We want a camera robot car for school robotics classes: mecanum wheels, so it can slide sideways and turn on the spot. It should also follow a 20 mm dark tape line, notice a wall from 2 m and send live video. Camera and distance sensor must look at least 75° to either side without the car turning. Plan on 4,000 a year. Pupils build it with a screwdriver and pliers, no glue and no soldering.

It lives indoors on classroom floors. It should do 0.5 m/s straight ahead on the level, get up a 1 in 10 ramp in any direction, and last a 60-minute lesson. It has to fit the storage tubs, so 280 long, 180 wide and 180 high at most, and under 1.1 kg with cells. Keep 10 mm of air under everything but the wheels. The lessons are written for an Uno-pattern controller (68.6 x 53.3 mm) and an ESP32-CAM module, so those stay. Schools already own protected 18650 cells, 65 to 70 mm long, and charge them in their own chargers. The car runs on two in series, 7.4 V, and they must come out without taking the car apart.

On money: parts should cost us no more than 45 euros without the cells. We're a small educational-kit maker. We can wire and solder things before packing, but the tooling budget stops at a dozen small moulds.

**Design reasoning**

**What the floor asks of a wheel**

I allow 970 g with cells, so 9.5 N. I guess rolling drag at a tenth of the weight, 0.95 N, and a 1 in 10 ramp adds the same again. The worst case is driving diagonally up the ramp, because then only two wheels pull. With rollers at 45° each needs 1.9 / 2 x 0.03 / 1.41 = 0.020 N m on a 30 mm radius. For structure, the worst case is the car rocking on two opposite wheels on an uneven floor: 4.8 N a wheel. If that wheel also pulls at stall, its slanted rollers push it sideways at the floor with 0.08 / 0.03 = 2.7 N.

The price decides the motor. Metal gearmotors with encoders would steer better, but four of them would eat much of 45 euros. The yellow TT gearmotor, 1:48, gives 200 rpm at 5 V, 0.03 N m rated and 0.08 N m stalled. It is also a right-angle drive. Two wheels 29.4 wide leave about 121 of the 180 width, and a pair of 60 mm in-line gearmotors would fill that alone. The TT's gearbox takes 18.8 a side and lies along the car.

That speed settles the wheel. At 60 mm it runs 0.63 m/s unloaded. Level drag takes 0.95 / 4 x 0.03 = 0.007 N m a wheel, which leaves 0.63 x (1 - 0.007 / 0.08) = 0.57 m/s. A 48 mm wheel does 0.50 unloaded and misses the target. It would also lower the chassis by 6 mm, which the clearance can't spare.

**Rollers that hand over without a bump**

The camera rides on these wheels, so they must run round. Nine barrels sit on a 24 mm radius, 12 across in the middle and 9.2 at the ends. With half the roller spacing as angle a, the support height at handover is 24 cos a + 8.3 sin a + 4.7 √(cos² a + ½ sin² a). At 20° that is 29.95, a dip of 0.05 mm before any play in the bores. Six rollers of the same length would dip 0.7 mm.

Each roller is a TPE tread moulded over a PP core, to which it bonds. The core is 0.3 longer at each end, so hard plastic takes the thrust. The 2 mm stainless pin is cut from wire: 4.8 N in the middle of a 27.5 mm span gives 33 N·mm / 0.785 mm³ = 42 MPa.

The hub is two ABS halves that trap the pins, closed by five tapping screws. The outer half's seats are 0.06 tighter than the pins, so nine rollers stand at their angle while the inner half goes on. The lobes end at 28.9 mm radius, 1.1 short of the running surface. Right and left wheels need mirrored flanges, so that is four moulds. Core, tread, hub cap, coupling, battery box and lid bring the total to ten.

An acetal coupling takes the shaft's flats and drives the hub by a hexagon. One M2.5 x 20 screw clamps cap, hub and coupling to the shaft, with 5.1 mm in the shaft's bore. The shaft is plastic and runs in plastic holes: 4.8 N x 16.9 mm and the sideways 2.7 N x 30 mm add up to 162 N·mm where the flats begin, about 16 MPa. The outer bearing carries about 15 N. Acetal, which yields near 60 MPa, bears that once; its fatigue at the flats' corners has to be worked out, and wear needs a running test.

**Two decks with a waist**

On a single deck the controller fills the middle. The battery box, 41 wide, then doesn't fit between the rear motors' screws, whose ends are 38 apart, and behind the motors its cells would hang some 75 mm past the axle. So there are two decks, 40 mm apart on six bought brass pillars. Motors and line sensors go below, the other boards and the battery above. Both decks are 250 x 150 with a 100 mm waist, which leaves 1.9 mm to the wheels. The tightest place is 0.7 mm, between the motor screws' heads and the hub faces. A wobbling wheel could use that up, so it needs a test under load.

The lower deck is laser-cut acrylic so far. Aluminium would survive more, but it costs more and can short the boards; a moulded deck would want a large tool. The lower deck takes the wheels' bending: 4.8 N x 39.1 mm + 2.7 N x 15.5 mm = 230 N·mm at a motor. Counting only the 8.2 mm of sheet left between and beside the two screw holes under a motor, 4 mm sheet sees 10.5 MPa and 2 mm sheet 42, too much beside holes in acrylic. The upper deck carries only about 240 g and the push when boards are plugged together, so it is 2 mm. In acrylic it would crack beside the rear pillars in a fall from a table: I estimate it would bear a flat drop of about 140 mm, and 3 or 4 mm sheet doesn't cure it. Broken acrylic cuts hands, so this deck is polycarbonate, milled at a higher price.

Each gearmotor bolts to an aluminium block, sawn from 5 x 15 flat bar and tapped in its foot. Metal threads stand being rebuilt every term.

**Cells a pupil can change**

The battery box would fit across the middle between the decks. But only 18 mm would remain above its lid, too little for a hand to lift out lid and cells, so every change would mean unscrewing the upper deck. It goes on top at the rear. Turned lengthwise behind the rear cable hole it would stretch the car to about 282 mm, so it lies across.

The moulded ABS box has 75 mm bays, and coil springs take up the difference between 65 and 70 mm cells. Stamped brass contacts clip over its partitions. The lid snaps on and opens only with a screwdriver's tip, since loose lithium cells on a classroom floor are worse than a slow lid.

**A head that turns**

Camera and ranger share one mast on an MG90S servo. Spinning up about 3 x 10⁻⁵ kg m² to 9.5 rad/s in 0.05 s takes 0.006 N m, and the servo gives 0.06 rated. I choose metal gears because pupils will turn the head by hand. The servo hangs under the upper deck. Standing on top it would lift the camera by 22 mm to about 179, with almost nothing left of the 180.

An ultrasonic HC-SR04 reaches 4 m; cheap reflective infrared doesn't reach 2. Two brackets of 2 mm aluminium, laser-cut with one bend each, hold ranger and camera carrier. The ranger looks 3° down and the camera 6° up. A die-cut PET film keeps the carrier's copper off its bracket.

Three reflective sensors look down through a window in the lower deck, 16.5 apart. That is less than the 20 mm tape, so at least one sees it while it lies under the row. The sensors themselves aren't in the model yet.

**Current and wires**

All four wheels stalled draw 4.7 A from the cells: the motors take 4 x 1.2 A x 5 / 7.4 = 3.2 A, and a fully loaded 5 V supply 1.5 A. The 6 A slide switch and 5 A barrel plug bear that, and so do two 3 A supply pins between controller and shield; one pin wouldn't. With the cells down to 6 V it is 5.8 A, over the plug's rating, so the program must then hold the motors back. The controller's resettable fuse holds 2 A, lets a start pass, and is sure to open only from 3.5 A, which the blocked motors' 3.2 A alone don't reach. Each motor has its own bridge, limited to 1.2 A. One blocked motor still turns 1.2 A x 5 V = 6 W into heat, enough to burn fingers, and its 0.8 A from the cells leaves the controller's fuse closed. So each motor has a resettable fuse of its own on the shield, which holds 0.5 A and trips at 1 A. The ramp takes 1.2 A x 0.020 / 0.08 = 0.30 A, and I allow 0.15 A for idling. On the level the fuse's resistance, 1 Ω at most, takes about 0.26 V, which the program adds at the bridge. A reversed camera or ranger could get hot enough to burn, so their 5 V feeds have resettable fuses too: 0.5 A for the camera's 0.31 A, and 0.2 A for the ranger's 0.015 A. Motor and servo leads rise through 20 mm holes in the upper deck in spiral wrap. The mast's leads make a free loop, so that the head can turn.

**Building it**

Motors go on their blocks, then onto the lower deck, followed by line board and pillars. The upper deck comes as a unit with servo, controller and battery box. Wheels follow, their top rollers forming an X, then mast, shield, plugs and cells. One screw frees a wheel. We build the solder joints before packing.

**Check**

- Speed: met by calculation, 0.57 m/s. Ramp: met by calculation, 0.020 N m of the (0.5 - 0.15) / 1.2 x 0.08 = 0.023 at which a motor's fuse is sure to stay closed at room temperature; how much less a warm one holds has to be worked out. Both rest on my drag figure, and the ramp also on a grip of 0.4 at the two pulling wheels, to be tested. Sideways travel and turning on the spot are to be tested.
- Lesson: met with 2,600 mAh cells; 2.6 Ah / 2 A is 78 minutes even with all wheels at rated torque.
- Head: met, 90° each way, or 81° to one side if the horn sits half a spline tooth off; the lead loop is to be tested at both ends.
- Wall at 2 m: within the ranger's 4 m rating, but tilted 3° down its axis meets the floor at about 1.7 m, so to be tested; if the floor answers first, that tilt must go. Tape: the spacing suits it; contrast to be tested.
- Size: met, 250 x 163 x 158. Mass: met at the 970 g allowed, to be weighed.
- Clearance: met, 11.1 mm under the screw heads.
- Controller, camera and cells: met, though one of the controller's screw holes stands 0.6 mm off the Uno pattern, so a standard board may not take all four screws; the buyer must be asked. Live video: to be tested. Moulds: met, ten; the contacts' two stamping tools and the film's cutting die must come out of the same budget, not costed. Pupils' tools: met; screws, nuts, plugs and pieces pushed in by hand, with no glue or solder.
- Cost: not costed; the parts must be priced for 4,000 a year against the 45 euros before release. TT motors, sawn blocks and bought pillars serve it; polycarbonate for both decks and the six fuses on the shield add to it.

Weak spots still to be tested: drops from table height must show whether 2 mm polycarbonate is thick enough for the upper deck. The lower deck takes the wheels' blow in the same fall. At rest it sees about 4 MPa under a motor; stopping a 0.7 m fall in the 11.1 mm under the car takes some 63 times that, and acrylic breaks near 70 MPa. So it must become polycarbonate too, and pass these drops. The motors' fuses must open before a held motor can burn fingers, at part speed too, and stay closed on a long climb. Below 1 A they may not open, and a motor of 5 V / 1.2 A = 4.2 Ω held there turns up to 4.2 W into heat. Even at full speed a fuse of 1 Ω lets only 5.26 V / 5.17 Ω = 1.02 A through. So the shield needs a cut-off for long stalls below that, which isn't drawn yet. The fuses of camera and ranger are to be tested with the plugs on backwards, and the camera must still get enough voltage, 4.75 V, through its own, which must stay under 0.25 V / 0.31 A = 0.8 Ω. The fuse chosen is the motors' type, which can have 1 Ω, so one of lower resistance must take its place.

Weak spots that stay open: without encoders the car drifts, and pupils must trim it. The camera, ranger and servo plugs have no key and can go on backwards. There is no emergency stop, only the two switches. The plugs need keys before release; whether trimming and two switches will do is for the buyer to answer.

The car mustn't be released before it has passed these drops and fuse tests.

design.py (build123d, millimetres) builds the pieces and their assembly, and ends with product, the parts list, where each made piece names the folder of its shop programs. Its other words: bodies: what moves as one, the first standing still; joins: how the copies of a body hold; joints: a tree, each at 0 in the pose drawn; stops: copies that meet at the end of a range; couples: gears, screws, belts and cables; rolls: how it runs on the floor; springs: their two ends; cables: drawn only; order: each copy with the way it comes from, and how far; show: about six seconds of the product at work; along: threaded on before the wire is fixed; yearly: how many are made in a year; spec: the ratings, loads, sizes and flows of such a product; drives: what moves each axis. Part 1 of 3:

FILE: design.py
"""Mecanum-wheel camera robot car. The nose points to -y; +x is the car's left side."""
import math
from functools import cache

from build123d import *


UP = (Align.CENTER, Align.CENTER, Align.MIN)
DOWN = (Align.CENTER, Align.CENTER, Align.MAX)
CUT = Mode.SUBTRACT
FLIP = Rot(180, 0, 0)
DRAFT, SHUT_OFF = 1, 3  # the second where a mould's halves shut on each other

# Fasteners
M3_CLEAR, M2_CLEAR, M16_CLEAR, CUT_SPARE = 3.4, 2.2, 1.8, 0.2  # the small laser-cut holes are wider by the spare
PAN_HEADS = {1.6: (3.2, 1.3), 1.7: (3.2, 1.4), 2: (4, 1.6), 2.5: (5, 2.1), 3: (5.6, 2.4)}  # across, high
NUTS = {1.6: (3.2, 1.3), 2: (4, 1.6), 3: (5.5, 2.4)}  # across flats, high
NUT_H, M2_CUT, M16_CUT, SINK_D = NUTS[3][1], M2_CLEAR + CUT_SPARE, M16_CLEAR + CUT_SPARE, 5.7

# Decks and pillars
DECK_L, DECK_W, WAIST_W = 250, 150, 100
WING_Y, NOSE_R, TAB_L, DECK_CORNER = 93.5, 165, 28, 1.5
LOWER_Z, LOWER_T, UPPER_T = 13.5, 4, 2
PILLAR_AF, PILLAR_L, BOARD_PILLAR_L, PILLAR_THREAD, PILLAR_DRILLED = 4.7, 40, 16, 8, 10
LOWER_TOP = LOWER_Z + LOWER_T
UPPER_Z = LOWER_TOP + PILLAR_L
UPPER_TOP = UPPER_Z + UPPER_T
PILLARS = [(x, y) for y in (-98, 0, 98) for x in (60, -60)]
SLOT_W, NOSE_SLOTS = 4.4, [((-30.5, -117.3), (30.5, -117.3)), ((38.5, -116), (60.5, -104.5)), ((-38.5, -116), (-60.5, -104.5))]
CABLE_HOLE_D = 20

# Wheels. A wheel's z points outward; its first roller lies on x.
WHEEL_R, WHEEL_X, AXLE_Y = 30, 66.6, 53
WHEELS = {"front left": (1, -1, -10), "front right": (-1, -1, 15), "rear left": (1, 1, 5), "rear right": (-1, 1, 12)}  # side, end, angle
ROLLERS, ROLLER_PITCH_R, ROLLER_SLANT, ROLLER_END_R = 9, 24, 45, 4.6
ROLLER_L, TREAD_L, ROLLER_PLAY = 25, 24.4, 0.25
CORE_D, CORE_END_D, CORE_BORE = 6.4, 5.8, 2.2
PIN_D, PIN_L, PIN_CHAMFER, PIN_PLAY, PIN_END_PLAY = 2, 29.6, 0.3, 0.08, 0.2
PIN_PINCH, FUNNEL_Z, FUNNEL_IN, FUNNEL_OUT = 0.06, 8.7, 1, 0.6
HUB_FACE, HUB_PARTING, HUB_JOINT, DRUM_R = 14.7, 9, 4, 17
LOBE_SHAPE = [(10, 0), (13, 0.2), (15.5, 0.68), (18.5, 0.95), (22, 1), (26, 0.86), (31, 0.56), (37, 0.28), (44, 0.07)]  # angle, fullness
LOBE_FACE = [(HUB_PARTING, 23.6, 28.9, 0), (10.5, 23.3, 28.6, 0), (12, 22.4, 27.7, 0.3), (13.2, 21.2, 26.4, 1), (14.1, 19.8, 24.4, 2), (HUB_FACE, 18.6, 20.8, 3)]  # z, valley, tip, twist
LOBE_BACK = [LOBE_FACE[0], (7.5, 23.3, 28.5, 0), (6, 22.6, 27.4, 0)]
CAP_R, CAP_BASE, CAP_SEAT, CAP_TOP, CAP_PLAY, CAP_WELL_R, SPOKES = 14.3, 8.6, 9.6, 12.6, 0.12, 2.8, 5
CAP_POCKETS = {0: [(4.4, 0.5), (7.3, 2.7), (11.7, 3.3), (12.3, 0)], 180 / SPOKES: [(8.2, 0.7), (12.1, 2.3)]}  # between the spokes and in their forks: angle, half outline
CAP_ROUND, GATE_FLAT = 0.55, 0.5  # the pockets are rounded, and the rim has a flat for the gate
OUTER_FLOOR, INNER_FLOOR, HUB_WALL, WHEEL_SCREW_SEAT = 5, 10.5, 2, 6.2
HUB_SCREWS, HUB_SCREW_R, HUB_SCREW_SEAT, HUB_KEYS = 5, 12.3, 5.6, (36, 180, 324)
COUPLING_D, COUPLING_AF, COUPLING_END, COUPLING_SHOULDER = 9.6, 7.6, -16.4, -INNER_FLOOR - 0.3

# TT gearmotor, 1:48. Its z is the output axis, outward; its x points to the can.
MOTOR_X, GEARBOX_W, GEARBOX_H, GEARBOX_BACK, GEARBOX_FRONT, NECK_END, NECK_W = 39.4, 18.8, 22.4, 11.2, 25.8, 37.5, 17.4
CAN_D, CAN_W, CAN_START, CAN_END, END_CAP_END = 20, 15.2, 26.3, 46.3, 51.3
SHAFT_D, SHAFT_AF, SHAFT_L, SHAFT_FLAT = 5.4, 3.7, 37, 8.2
MOUNT_X, MOUNT_PITCH, TERMINAL_X, TERMINAL_Y = 20.3, 17.5, 48.5, 5.5
MODULE, GEAR_PIN_X, GEAR_ROOM = 0.5, 12, 8.1
STAGES = [(16, 32), (16, 32), (12, 36), (8, 32)]  # pinion and wheel, from the output back to the motor
CASE_SCREWS = [(23.7, 6.2), (23.7, -6.2)]
BLOCK_W, BLOCK_T, BLOCK_H, BLOCK_PITCH, BLOCK_THREAD, BLOCK_DRILLED = 15, 5, 25, 9, 5.5, 7.5
BLOCK_X, BLOCK_Y = MOTOR_X - GEARBOX_W / 2 - BLOCK_T / 2, AXLE_Y + MOUNT_X
BLOCK_HOLES = [WHEEL_R - LOWER_TOP + k * MOUNT_PITCH / 2 for k in (-1, 1)]
BLOCK_SCREWS = [(side * BLOCK_X, end * BLOCK_Y + k * BLOCK_PITCH / 2) for side, end, _ in WHEELS.values() for k in (-1, 1)]
SHAFT_END = MOTOR_X + SHAFT_L / 2 - WHEEL_X

# MG90S servo. Its origin is on the shaft, on top of the flange.
PAN_Y, SERVO_L, SERVO_W, SERVO_MIDDLE, SERVO_PITCH = -88.5, 22.5, 12.2, -5, 27.8
SERVO_BELOW, SERVO_FLANGE, SERVO_ABOVE, SERVO_TOWER, SPLINE_TOP, SPLINE_D = 20, 2.5, 3.8, 7.8, 12, 4.8
SERVO_SCREWS = [(0, SERVO_MIDDLE + k * SERVO_PITCH / 2) for k in (-1, 1)]
HORN_TOP, HORN_L, HORN_SCREWS = 13, 33, [(12.3, 0), (-12.3, 0)]

# Mast. Its origin is on the pan axis, under the foot.
SHEET_T, BEND_R, MAST_LEAN, CAMERA_BEND = 2, 2, 3, 9
FOOT_W, FOOT_BACK, FOOT_FRONT = 35, 6.5, -6.6
PLATE_W, PLATE_START, PLATE_TOP, EAR_TOP = 50, 2.7, 33, 36
RANGER_H, CAN_PITCH, TRANSDUCER_D, CRYSTAL_Y, RANGER_PINS_Y = 14.5, 26, 16, -7.3, 8.6
RANGER_SIZE, RANGER_SCREWS = (45, 20), [(x, y) for x in (20.5, -20.5) for y in (8.5, -8.5)]  # HC-SR04, holes on 41 x 17
BRACKET_SCREWS = [(7, 31.3), (-7, 31.3)]
NECK_WIDTH, NECK_START, NECK_TOP = 21, 28, 37.4
CAMERA_PLATE_W, CAMERA_PLATE_START, CAMERA_PLATE_TOP = 40.5, 1.6, 43
CARRIER_W, CARRIER_FOOT_W, CARRIER_START, CARRIER_STEP, SERIAL_Y = 35, 29, 4.2, 18.5, 6.2
CARRIER_SCREWS, CARRIER_SPARE_HOLES = [(11.7, 7.6), (-11.7, 7.6)], [(14.8, 40.6), (-14.8, 40.6)]
INSULATOR_T, INSULATOR_W, INSULATOR_WEB, INSULATOR_CORNER = 0.5, 19, 3, 1
CAMERA_ROW_X, CARRIER_ROW_X, CAMERA_ROW_Y = 11.43, 15.24, 28.8  # ESP32-CAM rows, 22.86 apart
CAMERA_W, CAMERA_L, CAMERA_T, CAMERA_TOP = 27, 40.5, 1.2, 14.8

# Boards. Controller and shield have the Uno outline and headers; their origin is over the car's middle.
PCB_T, PITCH, XH_PITCH, PIN_SQ, PAD_HOLE, BOARD_HOLE = 1.6, 2.54, 2.5, 0.64, 1, 3.2
SOCKET_H, SPACER_H, PLUG_H, PIN_REACH, LONG_PIN, JAW_SQ = 8.5, 2.5, 14, 6, 2, 0.6  # the contacts' jaws are closer than the pins
SOCKET_DEPTH, STACK_PIN = 6.5, 7  # the shield's pins bottom in their sockets, and hold it clear of the jack
XH_H, XH_FLOOR, XH_PLUG_H, XH_MIDDLE, TAIL_L = 7, 1.5, 7.5, -0.5, 3.4
UNO_X, UNO_Y, UNO_L, UNO_W, SHIELD_L = 37.3, 25.4, 68.6, 53.3, 66.3
UNO_Z = UPPER_TOP + BOARD_PILLAR_L
SHIELD_Z = UNO_Z + PCB_T + SOCKET_H - SOCKET_DEPTH + STACK_PIN + SPACER_H
SHIELD_TOP = SHIELD_Z + PCB_T
UNO_HOLES = [(UNO_X - u, UNO_Y - v) for u, v in ((13.97, 2.54), (14.6, 50.8), (66.04, 7.62), (66.04, 35.56))]  # the second stands 0.6 off the Uno pattern, so that its screw head clears the socket
HEADERS = {name: (ways, UNO_X - u - (ways - 1) * PITCH / 2, UNO_Y - v) for name, ways, u, v in (("high", 10, 18.8, 50.8), ("low", 8, 45.72, 50.8), ("power", 8, 27.94, 2.54), ("analog", 6, 50.8, 2.54))}
JACK_AT, JACK_H, JACK_AXIS, JACK_LUG, JACK_SLOT = (39, 15.4), 11, 6.5, (2.5, 0.4), (3, 1)  # DC-005 barrel jack, 5.5 x 2.1
JACK_LUGS = [(-13.7, 0, 90), (-7.7, 0, 90), (-10.7, 4.7, 0)]  # pin, sleeve and break contact: x, y, angle
MOTOR_SOCKETS = [(28.3, -4.5), (19.3, -4.5), (28.3, 2.7), (19.3, 2.7)]  # JST XH
LINE_SOCKET, RANGER_SOCKET, CAMERA_SOCKET, SERVO_PINS, SPARE_PINS = (-20.5, -7), (-18, 2.5), (-22.5, -17), (-9.5, 13), (-9.5, 16.6)
POWER_SOCKET, PUSH_SWITCH = (32, 22), (31, 9.2)  # their tails pass on either side of the jack
SWITCH_PINS, PUSH_TRAVEL = [(x, y) for x in (-2.5, 2.5) for y in (-2, 0, 2)], 1.5
MOTOR_FUSES, CAMERA_FUSE, RANGER_FUSE = [(x, -14) for x in (30, 24, 18, 12)], (-12, -17), (-7, 2.5)
LINE_Y, LINE_W, LINE_FRONT, LINE_STEP, LINE_BACK, LINE_BACK_W = -94, 51, -13, 1, 10, 34
LINE_SCREWS, LINE_PINS_Y, SENSOR_PITCH, SENSOR_Y = [(12, 0), (-12, 0)], -2.6, 16.5, -8.6
LINE_Z, SENSOR_WINDOW = LOWER_TOP + NUT_H, (46, 8)

# Battery box for two 18650 cells
BOX_Y, BOX_L, BOX_W, BOX_H, BOX_SEAM, BOX_CORNER = 94.5, 94, 41, 22, 14, 2.5
BOX_WALL, BOX_FLOOR, LID_T, INSIDE_ROUND, RIB_ROUND = 1.5, 2, 1.2, 0.6, 0.5
CELL_D, CELL_L, CELL_Y = 18.4, 68, 9.35  # 18650 with its protection board; the bays take 65 to 70
CELL_Z = BOX_FLOOR + CELL_D / 2
BOX_SCREWS = [(x, 0) for x in (30, 10, -10, -30)]  # between the cells
CRADLES, CRADLE_T, CRADLE_H = (-20, 20), 1.2, 3
PARTITIONS, PARTITION_T, PARTITION_NOTCH, PARTITION_TOP = (-41, 36), 1.5, 15.6, 16.8
CONTACT_T, CONTACT_R, CONTACT_H, CONTACT_HOOK, CONTACT_GRIP, STRAP_W, CONTACT_W, LINK_W = 0.3, 0.4, 9.5, 5.5, 0.16, 4, 10, 29
SPRING_D, SPRING_WIRE, SPRING_COILS, SPRING_FREE = 7, 0.7, 3.5, 11.2
CONTACT_FACE = (PARTITION_T - CONTACT_GRIP) / 2 + CONTACT_T
BAY_START, BAY_END = PARTITIONS[0] + CONTACT_FACE, PARTITIONS[1] - CONTACT_FACE
SPRING_L = BAY_END - BAY_START - CELL_L
BOX_INSIDE = BOX_L / 2 - BOX_WALL
HOOK_Y, HOOK_W, HOOK_T, HOOK_Z, BARB, CATCH, RELEASE_W = -4.5, 8, 1.2, 4.8, 0.75, 1, 4
LID_PLAY, GUIDE_Y, GUIDE_T, GUIDE_W, GUIDE_DEPTH = 0.1, 17.4, 1.15, 2.2, 2.8
HOOK_FACE = BOX_INSIDE - CATCH - LID_PLAY
ARROW, ARROW_DEPTH = [(-42, -3.5), (-37, 0), (-42, 3.5)], 0.2
SLIDE_Y, SLIDE_W, SLIDE_H, SLIDE_TRAVEL = 9.5, 12, 4.4, 3
SLIDE_DEPTH, SLIDE_BODY_W, SLIDE_BODY_H, SLIDE_LUG, SLIDE_PITCH = 6.35, 12.7, 6.6, 1.8, 4.7
SLIDE_Z = BOX_SEAM - SLIDE_H / 2
LEAD_HOLE, LEAD_HOLE_D, TIE_X = (-13.5, 5.5), 3.6, BOX_INSIDE - 2.4

# Leads: the middle lines of the three wrapped bundles and of the ribbon
WIRE_D, WRAP_D, WRAP_T, WRAP_PITCH, WRAP_GAP = 1.2, 5.6, 0.7, 9, 2
FRONT_RUN = [(-1, -54.5, 53), (-0.5, -54, 60), (1, -53, 68), (3, -52, 77), (5.5, -50, 86), (8, -46, 95), (10, -39, 103), (11, -29, 109), (12, -20, 111.5)]
REAR_RUN = [(0, 53, 53), (1, 53, 64), (3, 53, 77), (5.5, 53, 89), (8.5, 51, 100), (12, 44.5, 110), (15.5, 34, 116.5), (18.5, 22, 118.5)]
MAST_RUN = [(-25, 1, 120), (-32, 6, 126), (-39, 7, 134), (-42, 1, 143), (-39, -10, 150), (-32, -22, 152.5), (-24, -33, 150.5), (-15, -43, 147.5), (-7, -52, 145), (-1, -60, 143)]  # the service loop
CAMERA_SLACK = [[(-1, -77, 133), (-3, -75, 125), (-3, -68, 125), (3, -65, 131), (11, -67, 133.5)], [(-1, -78, 134), (-7, -74, 127), (-14, -66, 132), (-15.5, -66, 142)]]  # behind the mast: serial pair, supply pair
RIBBON_RUN = [(0, -76, 24), (0.5, -64, 23), (1.5, -53, 28), (2, -48, 42), (2, -47.5, 59), (0, -46, 77), (-3, -42, 92), (-6, -35, 106), (-10, -25, 114), (-15, -15, 115), (-19.5, -8.5, 109)]


def row(ways, pitch=PITCH):
    """The pins of a connector, along x about its middle."""
    return [((k - (ways - 1) / 2) * pitch, 0) for k in range(ways)]


def pins_at(x, y, ways, pitch=PITCH):
    return [(x + dx, y) for dx, _ in row(ways, pitch)]


def both_sides(half):
    """An outline that is symmetric about x = 0, from the corners of its right half."""
    return [*half, *((-x, y) for x, y in reversed(half))]


# ---------------------------------------------------------------- chassis

def deck_outline():
    nose = (WAIST_W / 2, DECK_L / 2 - NOSE_R + math.sqrt(NOSE_R ** 2 - (WAIST_W / 2) ** 2))
    with BuildSketch() as deck:
        with BuildSketch(mode=Mode.PRIVATE) as wing:
            with BuildLine():
                front = ThreePointArc((-nose[0], nose[1]), (0, DECK_L / 2), nose)
                TangentArc(nose, (DECK_W / 2, WING_Y), tangent=front % 1)
                TangentArc((-nose[0], nose[1]), (-DECK_W / 2, WING_Y), tangent=-(front % 0))
                Line((-DECK_W / 2, WING_Y), (DECK_W / 2, WING_Y))
            make_face()
        add(wing.sketch)
        add(wing.sketch, rotation=180)
        Rectangle(WAIST_W, 2 * WING_Y)
        Rectangle(DECK_W, TAB_L)
        fillet([v for v in deck.vertices() if abs(v.Y) < WING_Y + 1], DECK_CORNER)
        for start, end in NOSE_SLOTS:
            SlotCenterPoint((Vector(start) + Vector(end)) / 2, end, SLOT_W, mode=CUT)
        with Locations(PILLARS):
            Circle(M3_CLEAR / 2, mode=CUT)
        with Locations((0, -AXLE_Y), (0, AXLE_Y)):
            Circle(CABLE_HOLE_D / 2, mode=CUT)
    return deck.sketch


def make_lower_deck():
    with BuildPart() as deck:
        with BuildSketch():
            add(deck_outline())
            with Locations(*BLOCK_SCREWS, *((x, LINE_Y + y) for x, y in LINE_SCREWS)):
                Circle(M3_CLEAR / 2, mode=CUT)
            with Locations((0, LINE_Y + SENSOR_Y - 0.4)):
                RectangleRounded(*SENSOR_WINDOW, 1, mode=CUT)
        extrude(amount=LOWER_T)
    return deck.part


def make_upper_deck():
    with BuildPart() as deck:
        with BuildSketch():
            add(deck_outline())
            with Locations(*UNO_HOLES, *((x, BOX_Y + y) for x, y in BOX_SCREWS)):
                Circle(M3_CLEAR / 2, mode=CUT)
            with Locations((0, PAN_Y + SERVO_MIDDLE)):
                RectangleRounded(SERVO_W + 0.6, SERVO_L + 0.6, 1.2, mode=CUT)  # for a 2 mm cutter
            with Locations([(x, PAN_Y + y) for x, y in SERVO_SCREWS]):
                Circle(M2_CUT / 2, mode=CUT)
        extrude(amount=UPPER_T)
    return deck.part


def hexagon_bar(across, length):
    with BuildPart() as bar:
        with BuildSketch():
            RegularPolygon(across / 2, 6, major_radius=False)
        extrude(amount=length)
        with BuildSketch(Plane.XZ):
            r, edge = across / 2, across * 0.2
            Polygon((0, 0), (r, 0), (r + edge, edge * 0.58), (r + edge, length - edge * 0.58), (r, length), (0, length), align=None)
        revolve(axis=Axis.Z, mode=Mode.INTERSECT)
    return bar.part


def tapped_hole(thread, drilled):
    """A blind M3 hole upward from z = 0."""
    with BuildPart() as hole:
        with BuildSketch(Plane.XZ):
            Polygon((0, 0), (1.5, 0), (1.5, thread), (1.25, thread), (1.25, drilled), (0, drilled + 0.75), align=None)
        revolve(axis=Axis.Z)
    return hole.part


def standoff(length):
    """The hexagon of a bought M3 standoff, countersunk at both ends."""
    with BuildPart() as bar:
        add(hexagon_bar(PILLAR_AF, length))
        with Locations(Pos(), Pos(0, 0, length) * FLIP):
            Cone(1.8, 1.2, 0.6, align=UP, mode=CUT)
    return bar.part


def make_deck_pillar():
    with BuildPart() as pillar:
        add(standoff(PILLAR_L))
        with Locations(Pos(), Pos(0, 0, PILLAR_L) * FLIP):
            add(tapped_hole(PILLAR_THREAD, PILLAR_DRILLED), mode=CUT)
    return pillar.part


def make_board_pillar():
    with BuildPart() as pillar:
        add(standoff(BOARD_PILLAR_L))
        Cylinder(1.5, BOARD_PILLAR_L, align=UP, mode=CUT)  # M3, tapped through
    return pillar.part


def make_motor_block():
    with BuildPart() as block:
        Box(BLOCK_T, BLOCK_W, BLOCK_H, align=UP)
        with BuildSketch(Plane.YZ):
            with Locations([(0, z) for z in BLOCK_HOLES]):
                Circle(M3_CLEAR / 2)
        extrude(amount=BLOCK_T, both=True, mode=CUT)
        with GridLocations(0, BLOCK_PITCH, 1, 2):
            add(tapped_hole(BLOCK_THREAD, BLOCK_DRILLED), mode=CUT)
    return block.part


# ---------------------------------------------------------------- wheels

def roller_plane(along=0, hand=1):
    """Square to the first roller's axis, so far from its middle. hand: 1 for a right-hand wheel."""
    way = Vector(0, hand * math.sin(math.radians(ROLLER_SLANT)), math.cos(math.radians(ROLLER_SLANT)))
    return Plane(Vector(ROLLER_PITCH_R, 0, 0) + way * along, x_dir=(1, 0, 0), z_dir=way)


def turned(profile):
    """A body of revolution about z, from its corners: (r, z), or (r, z, fillet radius)."""
    with BuildPart() as body:
        with BuildSketch(Plane.XZ) as section:
            with BuildLine():
                Polyline([corner[:2] for corner in profile], close=True)
            make_face()
            for r, z, radius in (corner for corner in profile if len(corner) == 3):
                fillet(section.vertices().sort_by_distance((r, z))[0], radius)
        revolve(axis=Axis.Z)
    return body.part


@cache
def lobed(side):
    """The flange with its nine lobes: its face (1) or its back (-1), from its widest outline."""
    outlines = []
    for z, valley, tip, twist in LOBE_FACE if side > 0 else LOBE_BACK:
        points = [Vector(valley + (tip - valley) * full, 0, z).rotate(Axis.Z, 360 / ROLLERS * k + angle + twist) for k in range(ROLLERS) for angle, full in LOBE_SHAPE]
        outlines.append(Wire(Edge.make_spline(points, periodic=True, parameters=list(range(len(points) + 1)))))
    return Solid.make_loft(outlines)


@cache
def roller_pocket():
    """The room for one roller's end under the flange. It ends on the lobe's thrust face."""
    with BuildPart() as pocket:
        for along, r in ((ROLLER_L / 2 + ROLLER_PLAY, ROLLER_END_R + 0.55), (0, ROLLER_END_R + 2.5)):
            with BuildSketch(roller_plane(along)):
                with BuildLine():
                    inner = Vector(-r, 0).rotate(Axis.Z, 25)
                    Polyline(inner, (-10, inner.Y + 1), (-10, 8), (9, 8), (8, -r), (0, -r))
                    RadiusArc((0, -r), inner, r)
                make_face()
        loft(ruled=True)
        Cylinder(DRUM_R + 1.5, 4 * HUB_FACE, mode=CUT)
    return pocket.part


@cache
def pin_slot(outer):
    """The seat of one pin's end, with a funnel toward the other half of the hub. The outer half's seats pinch the pins,
    so that the nine rollers stand at their angle while the inner half goes on"""
    r, end = PIN_D / 2 + PIN_PLAY, PIN_L / 2 + PIN_END_PLAY
    half = (PIN_D - PIN_PINCH) / 2 if outer else r
    walls = [[(way * (half - 0.03), 12), (way * (half + 0.01), FUNNEL_Z), (way * (half + flare), FUNNEL_Z - 1.3), (way * (half + flare + 0.1), 4)] for way, flare in ((-1, FUNNEL_IN), (1, FUNNEL_OUT))]
    roof, crest, tip = (roller_plane(along).from_local_coords((0, y)) for along, y in ((ROLLER_L / 2 - 1, -r), (end, -r), (end, r)))
    with BuildPart() as slot:
        with BuildSketch(Plane.YZ.offset(ROLLER_PITCH_R)):
            Polygon((roof.Y, 5), (tip.Y + 0.1, 5), (tip.Y, tip.Z), (crest.Y, crest.Z), (roof.Y, roof.Z), align=None)
        extrude(amount=2 * PIN_D, both=True)
        with BuildSketch(Plane.XZ):
            with Locations((ROLLER_PITCH_R, 0)):
                Polygon(*walls[0], *walls[1][::-1], align=None)
        extrude(amount=HUB_FACE, both=True, mode=Mode.INTERSECT)
    return slot.part


def flange_groove():
    """Cores the flange out round the drum"""
    return turned([(DRUM_R - 0.1, 5), (DRUM_R + 4.2, 5), (DRUM_R + 3, 12), (DRUM_R + 0.05, 12)])


@cache
def flange():
    with BuildPart() as ring:
        add(lobed(1))
        add(lobed(-1))
        Cylinder(DRUM_R - 0.5, 4 * HUB_FACE, mode=CUT)
        add(turned([(0, HUB_FACE - 0.8), (DRUM_R - 0.6, HUB_FACE - 0.8), (DRUM_R + 1, HUB_FACE), (DRUM_R + 1, HUB_FACE + 1), (0, HUB_FACE + 1)]), mode=CUT)
        add(flange_groove(), mode=CUT)
        with PolarLocations(0, ROLLERS):
            add(roller_pocket(), mode=CUT)
    return ring.part


@cache
def seated_flange(outer):
    with BuildPart() as ring:
        add(flange())
        with PolarLocations(0, ROLLERS):
            add(pin_slot(outer), mode=CUT)
    return ring.part


def hub_centre(outer):
    """The drum and floor inside the flange; they are alike for both hands."""
    rim = [(DRUM_R + 0.05, 12), (DRUM_R + 0.05, HUB_FACE - 0.475), (CAP_R + 0.6, HUB_FACE - 1.55)]
    with BuildPart() as drum:
        if outer:
            floor = OUTER_FLOOR - HUB_WALL
            add(turned([*rim, (CAP_R, CAP_TOP), (CAP_R, CAP_SEAT), (CAP_R - 0.7, CAP_SEAT), (CAP_R - 0.9, OUTER_FLOOR, 0.8), (1.45, OUTER_FLOOR), (1.45, floor),
                        (DRUM_R - 2.3, floor, 0.8), (DRUM_R - 2.15, -HUB_JOINT), (DRUM_R - 0.29, -HUB_JOINT)]))
            with BuildSketch(Plane.XY.offset(floor)):  # screw bosses
                with PolarLocations(HUB_SCREW_R + 0.8, HUB_SCREWS):
                    SlotOverall(6, 4.4)
            extrude(amount=-floor - HUB_JOINT, taper=DRAFT)
            with BuildSketch(Plane.XY.offset(-HUB_JOINT)):
                with PolarLocations(HUB_SCREW_R, HUB_SCREWS):
                    Circle(0.83)
            extrude(amount=floor + HUB_JOINT, taper=0.6, mode=CUT)
            with BuildSketch(Plane.XY.offset(-HUB_JOINT)):  # notches that centre and clock the halves
                with Locations([Rot(0, 0, angle) * Pos(DRUM_R - 1.2, 0) for angle in HUB_KEYS]):
                    Rectangle(4, 3.2)
            extrude(amount=1.7, taper=8, mode=CUT)
        else:
            floor = INNER_FLOOR - HUB_WALL
            add(turned([*rim, (CAP_R + 0.5, INNER_FLOOR, 0.6), (0, INNER_FLOOR), (0, 0), (5.6, 0), (5.75, floor, 0.8), (DRUM_R - 2.25, floor, 0.8), (DRUM_R - 2.15, HUB_JOINT), (DRUM_R - 0.12, HUB_JOINT)]))
            with BuildSketch(Plane.XY.offset(floor)):  # screw wells
                with PolarLocations(HUB_SCREW_R, HUB_SCREWS):
                    Circle(3.5)
            extrude(amount=HUB_JOINT - floor, taper=DRAFT)
            with PolarLocations(HUB_SCREW_R, HUB_SCREWS):
                add(turned([(0, 0), (1.1, 0), (1.1, HUB_SCREW_SEAT), (2.1, HUB_SCREW_SEAT), (2.2, INNER_FLOOR), (0, INNER_FLOOR)]), mode=CUT)
            with BuildSketch(Plane.XY.offset(INNER_FLOOR)):  # hexagon socket for the coupling
                RegularPolygon(COUPLING_AF / 2 + 0.1, 6, major_radius=False)
            extrude(amount=-INNER_FLOOR, taper=0.6, mode=CUT)
            with BuildSketch(Plane.XY.offset(HUB_JOINT)):
                with Locations([Rot(0, 0, angle) * Pos(DRUM_R - 1.2, 0) for angle in HUB_KEYS]):
                    Rectangle(1.6, 3)
            extrude(amount=-1.5, taper=8)
    return drum.part


@cache
def hub_half(outer, hand):
    with BuildPart() as hub:
        add(seated_flange(outer) if hand > 0 else seated_flange(outer).mirror(Plane.XZ))
        add(hub_centre(outer))
    return hub.part


def make_outer_hub_right():
    return hub_half(True, 1)


def make_outer_hub_left():
    return hub_half(True, -1)


def make_inner_hub_right():
    return hub_half(False, 1)


def make_inner_hub_left():
    return hub_half(False, -1)


def core_body():
    return turned([(0, -ROLLER_L / 2), (CORE_END_D / 2, -ROLLER_L / 2), (CORE_D / 2, 0), (CORE_END_D / 2, ROLLER_L / 2), (0, ROLLER_L / 2)])


def make_roller_core():
    """Its bore widens from the middle for the mould's pins, and has a lead-in at each end."""
    half = [(0, ROLLER_L / 2), (CORE_BORE / 2 + 0.4, ROLLER_L / 2), (CORE_BORE / 2 + 0.12, ROLLER_L / 2 - 0.3)]
    with BuildPart() as core:
        add(core_body())
        add(turned([*half, (CORE_BORE / 2, 0), *((r, -z) for r, z in half[::-1])]), mode=CUT)
    return core.part


def make_roller_tread():
    """A barrel that keeps the wheel's outline round."""
    with BuildPart() as tread:
        with BuildSketch(Plane.XZ):
            with BuildLine():
                ThreePointArc((ROLLER_END_R, -TREAD_L / 2), (WHEEL_R - ROLLER_PITCH_R, 0), (ROLLER_END_R, TREAD_L / 2))
                Polyline((ROLLER_END_R, TREAD_L / 2), (2, TREAD_L / 2), (2, -TREAD_L / 2), (ROLLER_END_R, -TREAD_L / 2))
            make_face()
        revolve(axis=Axis.Z)
        fillet([e for e in tread.edges().filter_by(GeomType.CIRCLE) if abs(e.radius - ROLLER_END_R) < 0.01], 0.4)
        add(core_body(), mode=CUT)
    return tread.part


def make_roller_pin():
    with BuildPart() as pin:
        Cylinder(PIN_D / 2, PIN_L)
        chamfer(pin.edges().filter_by(GeomType.CIRCLE), PIN_CHAMFER)
    return pin.part


def cap_pocket(half):
    """One pocket of the hub cap, rounded in its corners and at its floor."""
    with BuildPart() as pocket:
        with BuildSketch(Plane.XY.offset(CAP_SEAT)):
            Polygon(*((x, -y) for x, y in half if y), *half[::-1], align=None)
        extrude(amount=CAP_TOP - CAP_SEAT, taper=-5)
        fillet(pocket.edges() - pocket.edges().group_by(Axis.Z)[-1], CAP_ROUND)
    return pocket.part


def make_hub_cap():
    """Five forked spokes, dished toward the well of the wheel screw, which clamps cap, hub and coupling."""
    r, well = CAP_R - CAP_PLAY, CAP_WELL_R
    with BuildPart() as cap:
        add(turned([(1.4, OUTER_FLOOR), (well + 1, OUTER_FLOOR), (well + 1.1, CAP_BASE, 0.5), (CAP_R - 1.2, CAP_BASE), (CAP_R - 1, CAP_SEAT), (r - 0.3, CAP_SEAT), (r, CAP_SEAT + 0.3),
                    (r, CAP_TOP - 0.3), (r - 0.3, CAP_TOP), (11.5, CAP_TOP), (well + 0.9, CAP_TOP - 1.2), (well + 0.7, CAP_TOP - 0.4), (well, CAP_TOP - 0.4),
                    (well - 0.1, WHEEL_SCREW_SEAT), (1.4, WHEEL_SCREW_SEAT)]))
        for angle, half in CAP_POCKETS.items():
            with PolarLocations(0, SPOKES, start_angle=angle):
                add(cap_pocket(half), mode=CUT)
        split(bisect_by=Plane.YZ.offset(GATE_FLAT - r))  # a flat on the rim keeps the gate's vestige off the hub's bore
    return cap.part


def make_coupling():
    """Takes the TT shaft (5.4 with flats 3.7 apart) and drives the hub by a hexagon"""
    with BuildPart() as coupling:
        with Locations((0, 0, COUPLING_END)):
            Cone(COUPLING_D / 2 - 0.1, COUPLING_D / 2, COUPLING_SHOULDER - COUPLING_END, align=UP)
        with BuildSketch(Plane.XY.offset(COUPLING_SHOULDER)):
            RegularPolygon(COUPLING_AF / 2, 6, major_radius=False)
        extrude(amount=OUTER_FLOOR - HUB_WALL - COUPLING_SHOULDER, taper=0.6)
        chamfer(coupling.faces().sort_by(Axis.Z)[-1].edges(), 0.4)
        with BuildSketch(Plane.XY.offset(SHAFT_END)):
            Circle(SHAFT_D / 2 + 0.06)
            Rectangle(2 * SHAFT_D, SHAFT_AF + 0.12, mode=Mode.INTERSECT)
        extrude(amount=COUPLING_END - SHAFT_END, taper=-0.6, mode=CUT)
        with Locations((0, 0, SHAFT_END)):
            Cone(1.4, 1.6, OUTER_FLOOR - HUB_WALL - SHAFT_END, align=UP, mode=CUT)
    return coupling.part


# ---------------------------------------------------------------- gearmotor, bought

def can_section(x, d, flats):
    with BuildSketch(Plane.YZ.offset(x)) as section:
        Circle(d / 2)
        Rectangle(2 * d, flats, mode=Mode.INTERSECT)
    return section.sketch


def gear_section(teeth, turn=0):
    """Spur teeth with backlash; the first points along x, turned by so many pitches."""
    r, pitch = MODULE * teeth / 2, 360 / teeth
    flank = [(-1.25, 0.72), (0, 0.62), (0.85, 0.18)]  # height over the pitch circle and half thickness, in modules
    corners = [(r + h * MODULE, way * math.degrees(w * MODULE / r)) for way in (-1, 1) for h, w in flank[::-way]]
    return Face(Wire.make_polygon([Vector(radius, 0).rotate(Axis.Z, (k + turn) * pitch + angle) for k in range(teeth) for radius, angle in corners]))


def teeth(count, z0, z1, turn=0):
    return Solid.extrude(Pos(0, 0, z0) * gear_section(count, turn), (0, 0, z1 - z0))


def gearbox_half(side):
    with BuildPart() as case:
        with BuildSketch():
            with Locations(((GEARBOX_FRONT - GEARBOX_BACK) / 2, 0)):
                box = Rectangle(GEARBOX_FRONT + GEARBOX_BACK, GEARBOX_H)
            fillet(box.vertices().group_by(Axis.X)[0], 5)
        extrude(amount=GEARBOX_W / 2, both=True)
        extrude(can_section(GEARBOX_FRONT, GEARBOX_H, NECK_W), amount=NECK_END - GEARBOX_FRONT, dir=(1, 0, 0))
        with Locations((-GEARBOX_BACK - 2.5, 0)):  # eye at the back
            Box(5.2, 5, 2.6)
            Cylinder(1.4, 3, mode=CUT)
        with Locations((32, 0, 0)):  # hooks for the strap
            Box(2.6, 4.6, NECK_W + 3.4)
        with Locations((GEAR_PIN_X, 0, 0)):  # locating stud on the outer face
            Cylinder(2, GEARBOX_W / 2 + 1.8, align=UP)
        with BuildSketch():
            with Locations((2, 0)):
                RectangleRounded(24, GEARBOX_H - 2.4, 3.8)
            with Locations((GEAR_PIN_X, 0)):
                Circle(9)
            with Locations((21, 0)):
                Rectangle(7, 6.4)
        extrude(amount=GEAR_ROOM, both=True, mode=CUT)
        extrude(can_section(CAN_START, CAN_D, CAN_W), amount=NECK_END, dir=(1, 0, 0), mode=CUT)
        with Locations((CAN_START, 0, 0)):
            Cylinder(3, 4, rotation=(0, 90, 0), mode=CUT)
        Cylinder(SHAFT_D / 2 + 0.05, 2 * GEARBOX_W, mode=CUT)
        with Locations((GEAR_PIN_X, 0)):
            Cylinder(1, GEARBOX_W - 1, mode=CUT)
        with Locations([(MOUNT_X, k * MOUNT_PITCH / 2) for k in (-1, 1)]):
            Cylinder(1.6, GEARBOX_W, mode=CUT)
        with Locations([(x, y, GEARBOX_W / 2 - 1.7) for x, y in CASE_SCREWS]):
            Cylinder(1.7, 2, align=UP, mode=CUT)
            Cylinder(0.85, 14, align=DOWN, mode=CUT)
        split(bisect_by=Plane.XY, keep=Keep.TOP if side > 0 else Keep.BOTTOM)
    return case.part


def make_gearbox_outer():
    return gearbox_half(1)


def make_gearbox_inner():
    return gearbox_half(-1)


def make_motor_can():
    """Size 130: the steel shell, its two magnets and its front bush as one solid"""
    with BuildPart() as can:
        extrude(can_section(CAN_START, CAN_D, CAN_W), amount=CAN_END - CAN_START, dir=(1, 0, 0))
        with Locations(Plane.YZ.offset(CAN_START)):
            Cylinder(3, 1.6, align=DOWN)
            Cylinder(1.03, 4, mode=CUT)
        with Locations(Plane.YZ.offset(CAN_START + 0.8)):
            Cylinder(6.7, CAN_END, align=UP, mode=CUT)
    return can.part


def make_motor_end_cap():
    with BuildPart() as cap:
        extrude(can_section(CAN_END, CAN_D, CAN_W), amount=END_CAP_END - CAN_END, dir=(1, 0, 0))
        fillet(cap.faces().sort_by(Axis.X)[-1].edges(), 1.2)
        with Locations(Plane.YZ.offset(END_CAP_END)):
            Cylinder(4.9, 2.2, align=UP)
        with Locations((END_CAP_END + 2.2, 0, -4.6)):  # the flat that clocks the boss
            Box(2.4, 10, 2, mode=CUT)
        with Locations(Plane.YZ.offset(CAN_END)):
            Cylinder(5, 3.8, align=UP, mode=CUT)
            Cylinder(1.03, 10, align=UP, mode=CUT)
        with Locations([(TERMINAL_X, k * TERMINAL_Y, -CAN_W / 2) for k in (-1, 1)]):  # solder tags
            Box(2, 1.6, 1, align=DOWN)
    return cap.part


def make_motor_strap():
    outside = [(28.8, NECK_W / 2 + 0.8), (41, NECK_W / 2 + 0.8), (END_CAP_END - 0.6, CAN_W / 2 + 0.9), (END_CAP_END + 0.8, CAN_W / 2 - 0.4)]
    inside = [(END_CAP_END, CAN_W / 2 - 0.6), (END_CAP_END - 0.9, CAN_W / 2 + 0.1), (40.9, NECK_W / 2), (28.8, NECK_W / 2)]
    with BuildPart() as strap:
        with BuildSketch(Plane.XZ):
            with BuildLine():
                Polyline(*outside, *((x, -z) for x, z in outside[::-1]), *((x, -z) for x, z in inside[::-1]), *inside, close=True)
            make_face()
        extrude(amount=4, both=True)
        with Locations(Plane.YZ.offset(END_CAP_END)):
            Cylinder(8.1, 0.8, align=UP)
            Cylinder(5, 2, mode=CUT)
        with Locations((32.4, 0, 0)):
            Box(3.4, 4.8, 2 * NECK_W, mode=CUT)
    return strap.part


def make_motor_rotor():
    """Pinion, shaft, wound three-pole armature and commutator, along z"""
    with BuildPart() as rotor:
        add(turned([(0, 18.8), (1, 18.8), (1, CAN_START + 0.9), (2, CAN_START + 0.9), (2, END_CAP_END - 1.3), (1, END_CAP_END - 1.3), (1, END_CAP_END + 3.4), (0, END_CAP_END + 3.4)]))
        add(teeth(STAGES[3][0], 19.1, 23.5))
        with BuildSketch(Plane.XY.offset(CAN_START + 4)):
            Circle(6.3)
            with PolarLocations(5.5, 3):
                Rectangle(4, 1.6, mode=CUT)
        extrude(amount=12)
    return rotor.part


def make_crown_gear():
    with BuildPart() as gear:
        add(turned([(0, 2.7), (8.4, 2.7), (8.4, 3.9), (2.2, 3.9), (2.2, GEAR_ROOM - 0.1), (0, GEAR_ROOM - 0.1)]))
        add(teeth(STAGES[2][0], -1.6, 2.7, 0.5))
        with BuildSketch(Plane.XY.offset(2.7)):
            with PolarLocations(7.9, STAGES[3][1], start_angle=180 / STAGES[3][1]):
                Rectangle(1, 0.7)
        extrude(amount=-1.05, taper=15)
        Cylinder(1.03, GEARBOX_W, mode=CUT)
    return gear.part


def make_second_gear():  # idles on the output shaft
    with BuildPart() as gear:
        add(teeth(STAGES[2][1], -1.3, 1))
        add(teeth(STAGES[1][0], -4.7, -1.3))
        Cylinder(3.4, GEAR_ROOM - 0.1, align=UP)
        Cylinder(SHAFT_D / 2 + 0.04, GEARBOX_W, mode=CUT)
    return gear.part


def make_third_gear():
    with BuildPart() as gear:
        add(teeth(STAGES[1][1], -4.5, -2.7, 0.5))
        add(teeth(STAGES[0][0], 0.1 - GEAR_ROOM, -4.5, 0.5))
        with Locations((0, 0, -2.7)):
            Cylinder(2.2, 1, align=UP)
        Cylinder(1.03, GEARBOX_W, mode=CUT)
    return gear.part


def make_gear_pin():
    with BuildPart() as pin:
        Cylinder(1, GEARBOX_W - 1)
    return pin.part


def make_output_shaft():
    with BuildPart() as shaft:
        Cylinder(SHAFT_D / 2, SHAFT_L)
        chamfer(shaft.edges().filter_by(GeomType.CIRCLE), 0.3)
        with Locations([(0, y * (SHAFT_AF / 2 + 1), z * (SHAFT_L - SHAFT_FLAT) / 2) for y in (-1, 1) for z in (-1, 1)]):
            Box(SHAFT_D, 2, SHAFT_FLAT, mode=CUT)
        add(teeth(STAGES[0][1], 0.1 - GEAR_ROOM, -4.8))
        with Locations((0, 0, SHAFT_L / 2)):
            Cylinder(1.25, 7.5, align=DOWN, mode=CUT)
    return shaft.part


# ---------------------------------------------------------------- servo, bought

def spline(z0, z1):
    points = [Vector(SPLINE_D / 2 - 0.3 * (k % 2), 0, z0).rotate(Axis.Z, 9 * k) for k in range(40)]
    return Solid.extrude(Face(Wire.make_polygon(points)), (0, 0, z1 - z0))


def make_servo_case():
    with BuildPart() as case:
        with BuildSketch(Plane.XY.offset(-SERVO_BELOW)):
            with Locations((0, SERVO_MIDDLE)):
                RectangleRounded(SERVO_W, SERVO_L, 1)
        extrude(amount=SERVO_BELOW + SERVO_ABOVE)
        fillet(case.faces().sort_by(Axis.Z)[0].edges(), 0.6)
        for z in (4 - SERVO_BELOW, -SERVO_FLANGE - 2.5):  # seams between its three sections
            with BuildSketch(Plane.XY.offset(z)):
                with Locations((0, SERVO_MIDDLE)):
                    Rectangle(SERVO_W + 1, SERVO_L + 1)
                    RectangleRounded(SERVO_W - 0.4, SERVO_L - 0.4, 0.8, mode=CUT)
            extrude(amount=0.3, mode=CUT)
        with BuildSketch():
            with Locations((0, SERVO_MIDDLE)):
                RectangleRounded(SERVO_W, SERVO_PITCH + 4.6, 1)
            with Locations(SERVO_SCREWS):
                Circle(M2_CLEAR / 2, mode=CUT)
        extrude(amount=-SERVO_FLANGE)
        with BuildSketch(Plane.XY.offset(SERVO_ABOVE)):  # gear tower
            Circle(SERVO_W / 2 - 0.2)
            with Locations((0, -5.8)):
                Circle(2.9)
        extrude(amount=SERVO_TOWER - SERVO_ABOVE)
        with Locations([(x, SERVO_MIDDLE + y, -SERVO_BELOW) for x in (-4.2, 4.2) for y in (-9.3, 9.3)]):
            Cylinder(1.1, 0.8, align=UP, mode=CUT)
        add(turned([(0, -1), (2.03, -1), (2.03, SERVO_ABOVE - 0.1), (4.6, SERVO_ABOVE - 0.1), (4.6, SERVO_TOWER - 1.4), (2.43, SERVO_TOWER - 1.4), (2.43, SERVO_TOWER), (0, SERVO_TOWER)]), mode=CUT)
    return case.part


def make_servo_output():
    with BuildPart() as output:
        add(turned([(0, -0.9), (2, -0.9), (2, SERVO_ABOVE), (4.4, SERVO_ABOVE), (4.4, SERVO_TOWER - 1.5), (2.4, SERVO_TOWER - 1.5), (2.4, SERVO_TOWER + 0.1), (0, SERVO_TOWER + 0.1)]))
        add(spline(SERVO_TOWER + 0.1, SPLINE_TOP))
        with Locations((0, 0, SPLINE_TOP)):
            Cylinder(1, 5, align=DOWN, mode=CUT)
    return output.part


def make_servo_horn():
    with BuildPart() as horn:
        with BuildSketch(Plane.XY.offset(HORN_TOP)):
            with GridLocations(HORN_L - 4, 0, 2, 1):
                Circle(2)
            Polygon(*both_sides([(2, -3), (HORN_L / 2 - 2, -2), (HORN_L / 2 - 2, 2), (2, 3)]), align=None)
            with Locations([(x * k, y) for x, y in HORN_SCREWS for k in (1, 0.78, 0.56)]):
                Circle(0.65, mode=CUT)
        extrude(amount=-1.6)
        with Locations((0, 0, HORN_TOP)):
            Cylinder(3.5, 3.8, align=DOWN)
            Cylinder(M2_CLEAR / 2, 4, align=DOWN, mode=CUT)
        add(spline(SERVO_TOWER, SPLINE_TOP), mode=CUT)
    return horn.part


# ---------------------------------------------------------------- mast

def bent(y, z, radius, start, end, width):
    """A bend of the mast's sheet about (y, z), between two angles from +y toward +z."""
    with BuildPart() as bend:
        with BuildSketch(Plane((0, y, z), x_dir=(0, math.cos(math.radians(start)), math.sin(math.radians(start))), z_dir=(0, math.sin(math.radians(start)), -math.cos(math.radians(start))))):
            with Locations((radius + SHEET_T / 2, 0)):
                Rectangle(SHEET_T, width)
        revolve(axis=Axis((0, y, z), (1, 0, 0)), revolution_arc=end - start)
    return bend.part


# The front faces of the two brackets, from the end of their bends: y up the face, z forward.
RANGER_FACE = Pos(0, FOOT_FRONT, SHEET_T + BEND_R) * Rot(90 + MAST_LEAN, 0, 0) * Pos(0, 0, SHEET_T + BEND_R)
CAMERA_FACE = Pos(0, NECK_TOP, -SHEET_T - BEND_R) * Rot(-CAMERA_BEND, 0, 0) * Pos(0, 0, SHEET_T + BEND_R)


def ranger_foot():
    with BuildSketch() as foot:
        with Locations((0, FOOT_FRONT)):
            Rectangle(FOOT_W, FOOT_BACK - FOOT_FRONT, align=(Align.CENTER, Align.MIN))
        fillet(foot.vertices().group_by(Axis.Y)[-1], 1)
        Circle(M2_CUT / 2, mode=CUT)  # the spline screw clamps foot and horn on the servo's shaft
        with Locations(HORN_SCREWS):
            Circle(1.05, mode=CUT)
    return foot.sketch


def ranger_plate():
    edge = PLATE_W / 2
    with BuildSketch() as plate:
        Polygon(*both_sides([(FOOT_W / 2, 0), (FOOT_W / 2, PLATE_START), (edge, PLATE_START), (edge, EAR_TOP), (edge - 4, EAR_TOP), (edge - 7, PLATE_TOP), (12.5, PLATE_TOP), (12.5, PLATE_TOP + 2)]), align=None)
        fillet(plate.vertices().group_by(Axis.Y)[-1], 2)
        with Locations((0, RANGER_H)):
            with GridLocations(CAN_PITCH, 0, 2, 1):
                Circle(TRANSDUCER_D / 2 + 0.4, mode=CUT)
            with Locations(RANGER_SCREWS):
                Circle(M16_CUT / 2, mode=CUT)
            with Locations((0, CRYSTAL_Y)):
                SlotOverall(11, 4.6, mode=CUT)
            with Locations((0, RANGER_PINS_Y)):
                RectangleRounded(11, 3.2, 1, mode=CUT)
        with Locations(BRACKET_SCREWS):
            Circle(M2_CUT / 2, mode=CUT)
    return plate.sketch


def make_ranger_bracket():
    with BuildPart() as bracket:
        extrude(ranger_foot(), amount=SHEET_T)
        add(bent(FOOT_FRONT, SHEET_T + BEND_R, BEND_R, 180 + MAST_LEAN, 270, FOOT_W))
        with BuildSketch(Plane(RANGER_FACE)):
            add(ranger_plate())
        extrude(amount=-SHEET_T)
    return bracket.part


def camera_neck():
    with BuildSketch() as neck:
        with Locations((0, NECK_START)):
            Rectangle(NECK_WIDTH, NECK_TOP - NECK_START, align=(Align.CENTER, Align.MIN))
        fillet(neck.vertices().group_by(Axis.Y)[0], 1.5)
        with Locations(BRACKET_SCREWS):
            Circle(M2_CUT / 2, mode=CUT)
    return neck.sketch


def camera_plate():
    edge = CAMERA_PLATE_W / 2
    with BuildSketch() as plate:
        Polygon(*both_sides([(NECK_WIDTH / 2, 0), (NECK_WIDTH / 2, CAMERA_PLATE_START), (edge, CAMERA_PLATE_START), (edge, CAMERA_PLATE_TOP)]), align=None)
        fillet([v for v in plate.vertices() if abs(v.X) > edge - 1], 2.5)
        with Locations(CARRIER_SCREWS):
            Circle(M2_CUT / 2, mode=CUT)
        with Locations((0, CAMERA_ROW_Y)):  # windows for the carrier's pin rows
            with GridLocations(CAMERA_ROW_X + CARRIER_ROW_X, 0, 2, 1):
                RectangleRounded(7.6, 22, 1, mode=CUT)
        with Locations((0, SERIAL_Y)):  # clears its serial pads
            SlotOverall(17, 4, mode=CUT)
    return plate.sketch


def make_camera_bracket():
    with BuildPart() as bracket:
        extrude(camera_neck(), amount=-SHEET_T)
        add(bent(NECK_TOP, -SHEET_T - BEND_R, BEND_R, 90 - CAMERA_BEND, 90, NECK_WIDTH))
        with BuildSketch(Plane(CAMERA_FACE)):
            add(camera_plate())
        extrude(amount=-SHEET_T)
    return bracket.part


def insulator_corners():
    """An upturned T between the carrier's pin rows, with a notch for each of its two screws."""
    (x, y), edge = CARRIER_SCREWS[0], CARRIER_FOOT_W / 2
    low, high, inner = y - INSULATOR_WEB / 2, y + INSULATOR_WEB / 2, x - M2_CUT / 2
    return both_sides([(edge, low - INSULATOR_WEB), (edge, low), (inner, low), (inner, high), (edge, high), (edge, CARRIER_STEP - 1),
                       (INSULATOR_W / 2, CARRIER_STEP - 1), (INSULATOR_W / 2, CAMERA_PLATE_TOP)])


def make_carrier_insulator():
    """Keeps the copper on the carrier's back off the aluminium bracket"""
    with BuildPart() as insulator:
        with BuildSketch() as outline:
            Polygon(*insulator_corners(), align=None)
            fillet(outline.vertices(), INSULATOR_CORNER)
        extrude(amount=INSULATOR_T)
    return insulator.part

def make_ranger_board():
    """HC-SR04, bought. Its front is at z = 0; the pins on its back point upward."""
    with BuildPart() as board:
        with BuildSketch():
            RectangleRounded(*RANGER_SIZE, 1)
            with Locations(RANGER_SCREWS):
                Circle(M16_CLEAR / 2, mode=CUT)
        extrude(amount=-PCB_T)
        with Locations((0, -1, -PCB_T), (13, -1, -PCB_T), (-13, -1, -PCB_T)):
            Box(4, 9, 1.5, align=DOWN)
        with Locations((0, RANGER_PINS_Y, -PCB_T)):
            Box(4 * PITCH, PITCH, 4.2, align=DOWN)
        with Locations([(x, RANGER_PINS_Y, 0) for x, _ in row(4)]):
            Cone(0.9, 0.3, 1.2, align=UP)
            with Locations((0, PITCH / 2 + 3, -PCB_T - 3.6)):
                Box(PIN_SQ, 6, PIN_SQ)
    return board.part


def make_transducer():
    r = TRANSDUCER_D / 2
    with BuildPart() as can:
        add(turned([(0, 0), (r, 0), (r, 12), (r - 1.3, 12), (r - 1.3, 8), (0, 8)]))
        fillet(can.edges().group_by(Axis.Z)[-1], 0.4)
    return can.part


def make_transducer_mesh():
    with BuildPart() as mesh:
        add(turned([(0, 8), (TRANSDUCER_D / 2 - 1.3, 8), (TRANSDUCER_D / 2 - 1.3, 11.2), (0, 11.2)]))
        with Locations([p for p in HexLocations(0.75, 9, 9).local_locations if p.position.length < 5.9]):
            with Locations((0, 0, 11.2)):
                Box(0.8, 0.8, 0.8, mode=CUT)
    return mesh.part


def make_ranger_crystal():
    with BuildPart() as crystal:
        with BuildSketch():
            SlotOverall(10.2, 3.8)
        extrude(amount=3.4)
        fillet(crystal.edges().group_by(Axis.Z)[-1], 0.5)
    return crystal.part


def make_camera_board():
    """ESP32-CAM, bought. Its origin is on its front, midway between the pin rows."""
    with BuildPart() as board:
        with BuildSketch():
            with Locations((0, CAMERA_TOP - CAMERA_L / 2)):
                RectangleRounded(CAMERA_W, CAMERA_L, 2.5)
            with Locations([(x, y) for y, _ in row(8) for x in (CAMERA_ROW_X, -CAMERA_ROW_X)]):
                Circle(PAD_HOLE / 2, mode=CUT)
        extrude(amount=-CAMERA_T)
        with Locations((-8.2, -5), (-6.2, -5), (-4.6, -5), (5.2, -5), (4.6, -1.8), (8.2, -3.6), (-10.4, -14), (2.5, -15.8), *((x - 3.2, -15.8) for x, _ in row(5, 1.3))):
            Box(0.9, 1.8, 0.7, align=UP)
        with Locations((0, -8.6)):  # latch of the flex socket
            Box(14.6, 2, 1.9, align=UP)
    return board.part


def make_radio_can():
    with BuildPart() as can:
        Box(16, 18, 3, align=DOWN)
    return can.part


def make_card_socket():
    with BuildPart() as socket:
        Box(14.8, 14.6, 1.8, align=UP)
        with Locations((0, 3, 0.9)):
            Box(11.4, 12, 0.9, mode=CUT)
        with Locations((-6.4, 3, 1.8), (6.6, -3, 1.8)):
            Box(0.8, 5, 0.5, mode=CUT)
    return socket.part


def make_lens():
    with BuildPart() as lens:
        Box(8.2, 8.2, 2.4, align=UP)
        add(turned([(0, 2.4), (3.8, 2.4), (3.8, 4.4), (2.6, 4.7), (2.3, 5.7), (1.4, 5.7), (1.2, 5.2), (0, 5.2)]))
    return lens.part


def make_lens_flex():
    with BuildPart() as flex:
        with BuildSketch(Plane.YZ):
            Polygon((-7.6, 1), (-2, 1.9), (1.3, 1.8), (1.3, 2.1), (-2, 2.2), (-7.6, 1.3), align=None)
        extrude(amount=3, both=True)
    return flex.part


def make_flex_socket():
    with BuildPart() as socket:
        Box(16.6, 3.2, 2, align=UP)
        with GridLocations(15.6, 0, 2, 1):
            with Locations((0, 2.4)):
                Box(1, 2, 2, align=UP)
        with Locations([(x, -2) for x, _ in row(12, 1)]):
            Box(0.5, 1, 0.4, align=UP)
    return socket.part


def make_flash_led():
    with BuildPart() as led:
        Box(3.2, 3.2, 0.8, align=UP)
    return led.part


# ---------------------------------------------------------------- boards

def bare_board(outline, screws, screw_d, pads):
    with BuildPart() as board:
        with BuildSketch():
            add(outline)
            if screws:
                with Locations(screws):
                    Circle(screw_d / 2, mode=CUT)
            with Locations(pads):
                Circle(PAD_HOLE / 2, mode=CUT)
        extrude(amount=PCB_T)
    return board.part


def uno_outline(length):
    with BuildSketch() as outline:
        with Locations((UNO_X - length / 2, UNO_Y - UNO_W / 2)):
            RectangleRounded(length, UNO_W, 1.5)
    return outline.sketch


def line_outline():
    with BuildSketch() as outline:
        Polygon(*both_sides([(LINE_W / 2, LINE_FRONT), (LINE_W / 2, LINE_STEP), (LINE_BACK_W / 2, LINE_STEP), (LINE_BACK_W / 2, LINE_BACK)]), align=None)
        fillet(outline.vertices(), 2.5)
    return outline.sketch


def carrier_outline():
    with BuildSketch() as outline:
        Polygon(*both_sides([(CARRIER_FOOT_W / 2, CARRIER_START), (CARRIER_FOOT_W / 2, CARRIER_STEP), (CARRIER_W / 2, CARRIER_STEP), (CARRIER_W / 2, CAMERA_PLATE_TOP)]), align=None)
        fillet(outline.vertices(), 1.4)
    return outline.sketch


HEADER_PADS = [pad for ways, x, y in HEADERS.values() for pad in pins_at(x, y, ways)]
LUG_PLACES = [Pos(x, y) * Rot(0, 0, angle) for x, y, angle in JACK_LUGS]
SERIAL_PADS = pins_at(0, SERIAL_Y, 6)


def make_controller_board():
    with BuildPart() as board:
        add(bare_board(uno_outline(UNO_L), UNO_HOLES, BOARD_HOLE, HEADER_PADS))
        with BuildSketch():  # plated slots for the jack's flat lugs
            with Locations([Pos(*JACK_AT) * place for place in LUG_PLACES]):
                SlotOverall(*JACK_SLOT)
        extrude(amount=PCB_T, mode=CUT)
    return board.part


def make_shield_board():
    pads = [pad for at in MOTOR_SOCKETS for pad in pins_at(*at, 2, XH_PITCH)] + pins_at(*LINE_SOCKET, 5, XH_PITCH) + pins_at(*RANGER_SOCKET, 4, XH_PITCH)
    pads += pins_at(*CAMERA_SOCKET, 4) + pins_at(*SERVO_PINS, 3) + pins_at(*SPARE_PINS, 3) + pins_at(*POWER_SOCKET, 2, XH_PITCH)
    return bare_board(uno_outline(SHIELD_L), [], 0, HEADER_PADS + pads + [(PUSH_SWITCH[0] + x, PUSH_SWITCH[1] + y) for x, y in SWITCH_PINS])


def make_line_board():
    with BuildPart() as board:
        add(bare_board(line_outline(), LINE_SCREWS, BOARD_HOLE, pins_at(0, LINE_PINS_Y, 5, XH_PITCH)))
        with Locations((0, SENSOR_Y)):  # holes for the clips of the three TCRT5000 sensors
            with GridLocations(SENSOR_PITCH, 3.8, 3, 2):
                Hole(1.25)
    return board.part


def make_carrier_board():
    pads = [(side * x, CAMERA_ROW_Y + y) for side in (1, -1) for x in (CAMERA_ROW_X, CARRIER_ROW_X) for y, _ in row(8)]
    return bare_board(carrier_outline(), CARRIER_SCREWS + CARRIER_SPARE_HOLES, M2_CLEAR, pads + SERIAL_PADS)


# ---------------------------------------------------------------- connectors, switches and fuses, bought; they stand on z = 0

def pins(places, z0, z1, side=PIN_SQ):
    return [Pos(x, y, z0) * Solid.make_box(side, side, z1 - z0, Plane((-side / 2, -side / 2, 0))) for x, y in places]


def socket_strip(ways):
    with BuildPart() as strip:
        Box(ways * PITCH, 2.5, SOCKET_H, align=UP)
        add(pins(row(ways), -3.1, 0))
        add(pins(row(ways), SOCKET_H - SOCKET_DEPTH, SOCKET_H, JAW_SQ), mode=CUT)
    return strip.part
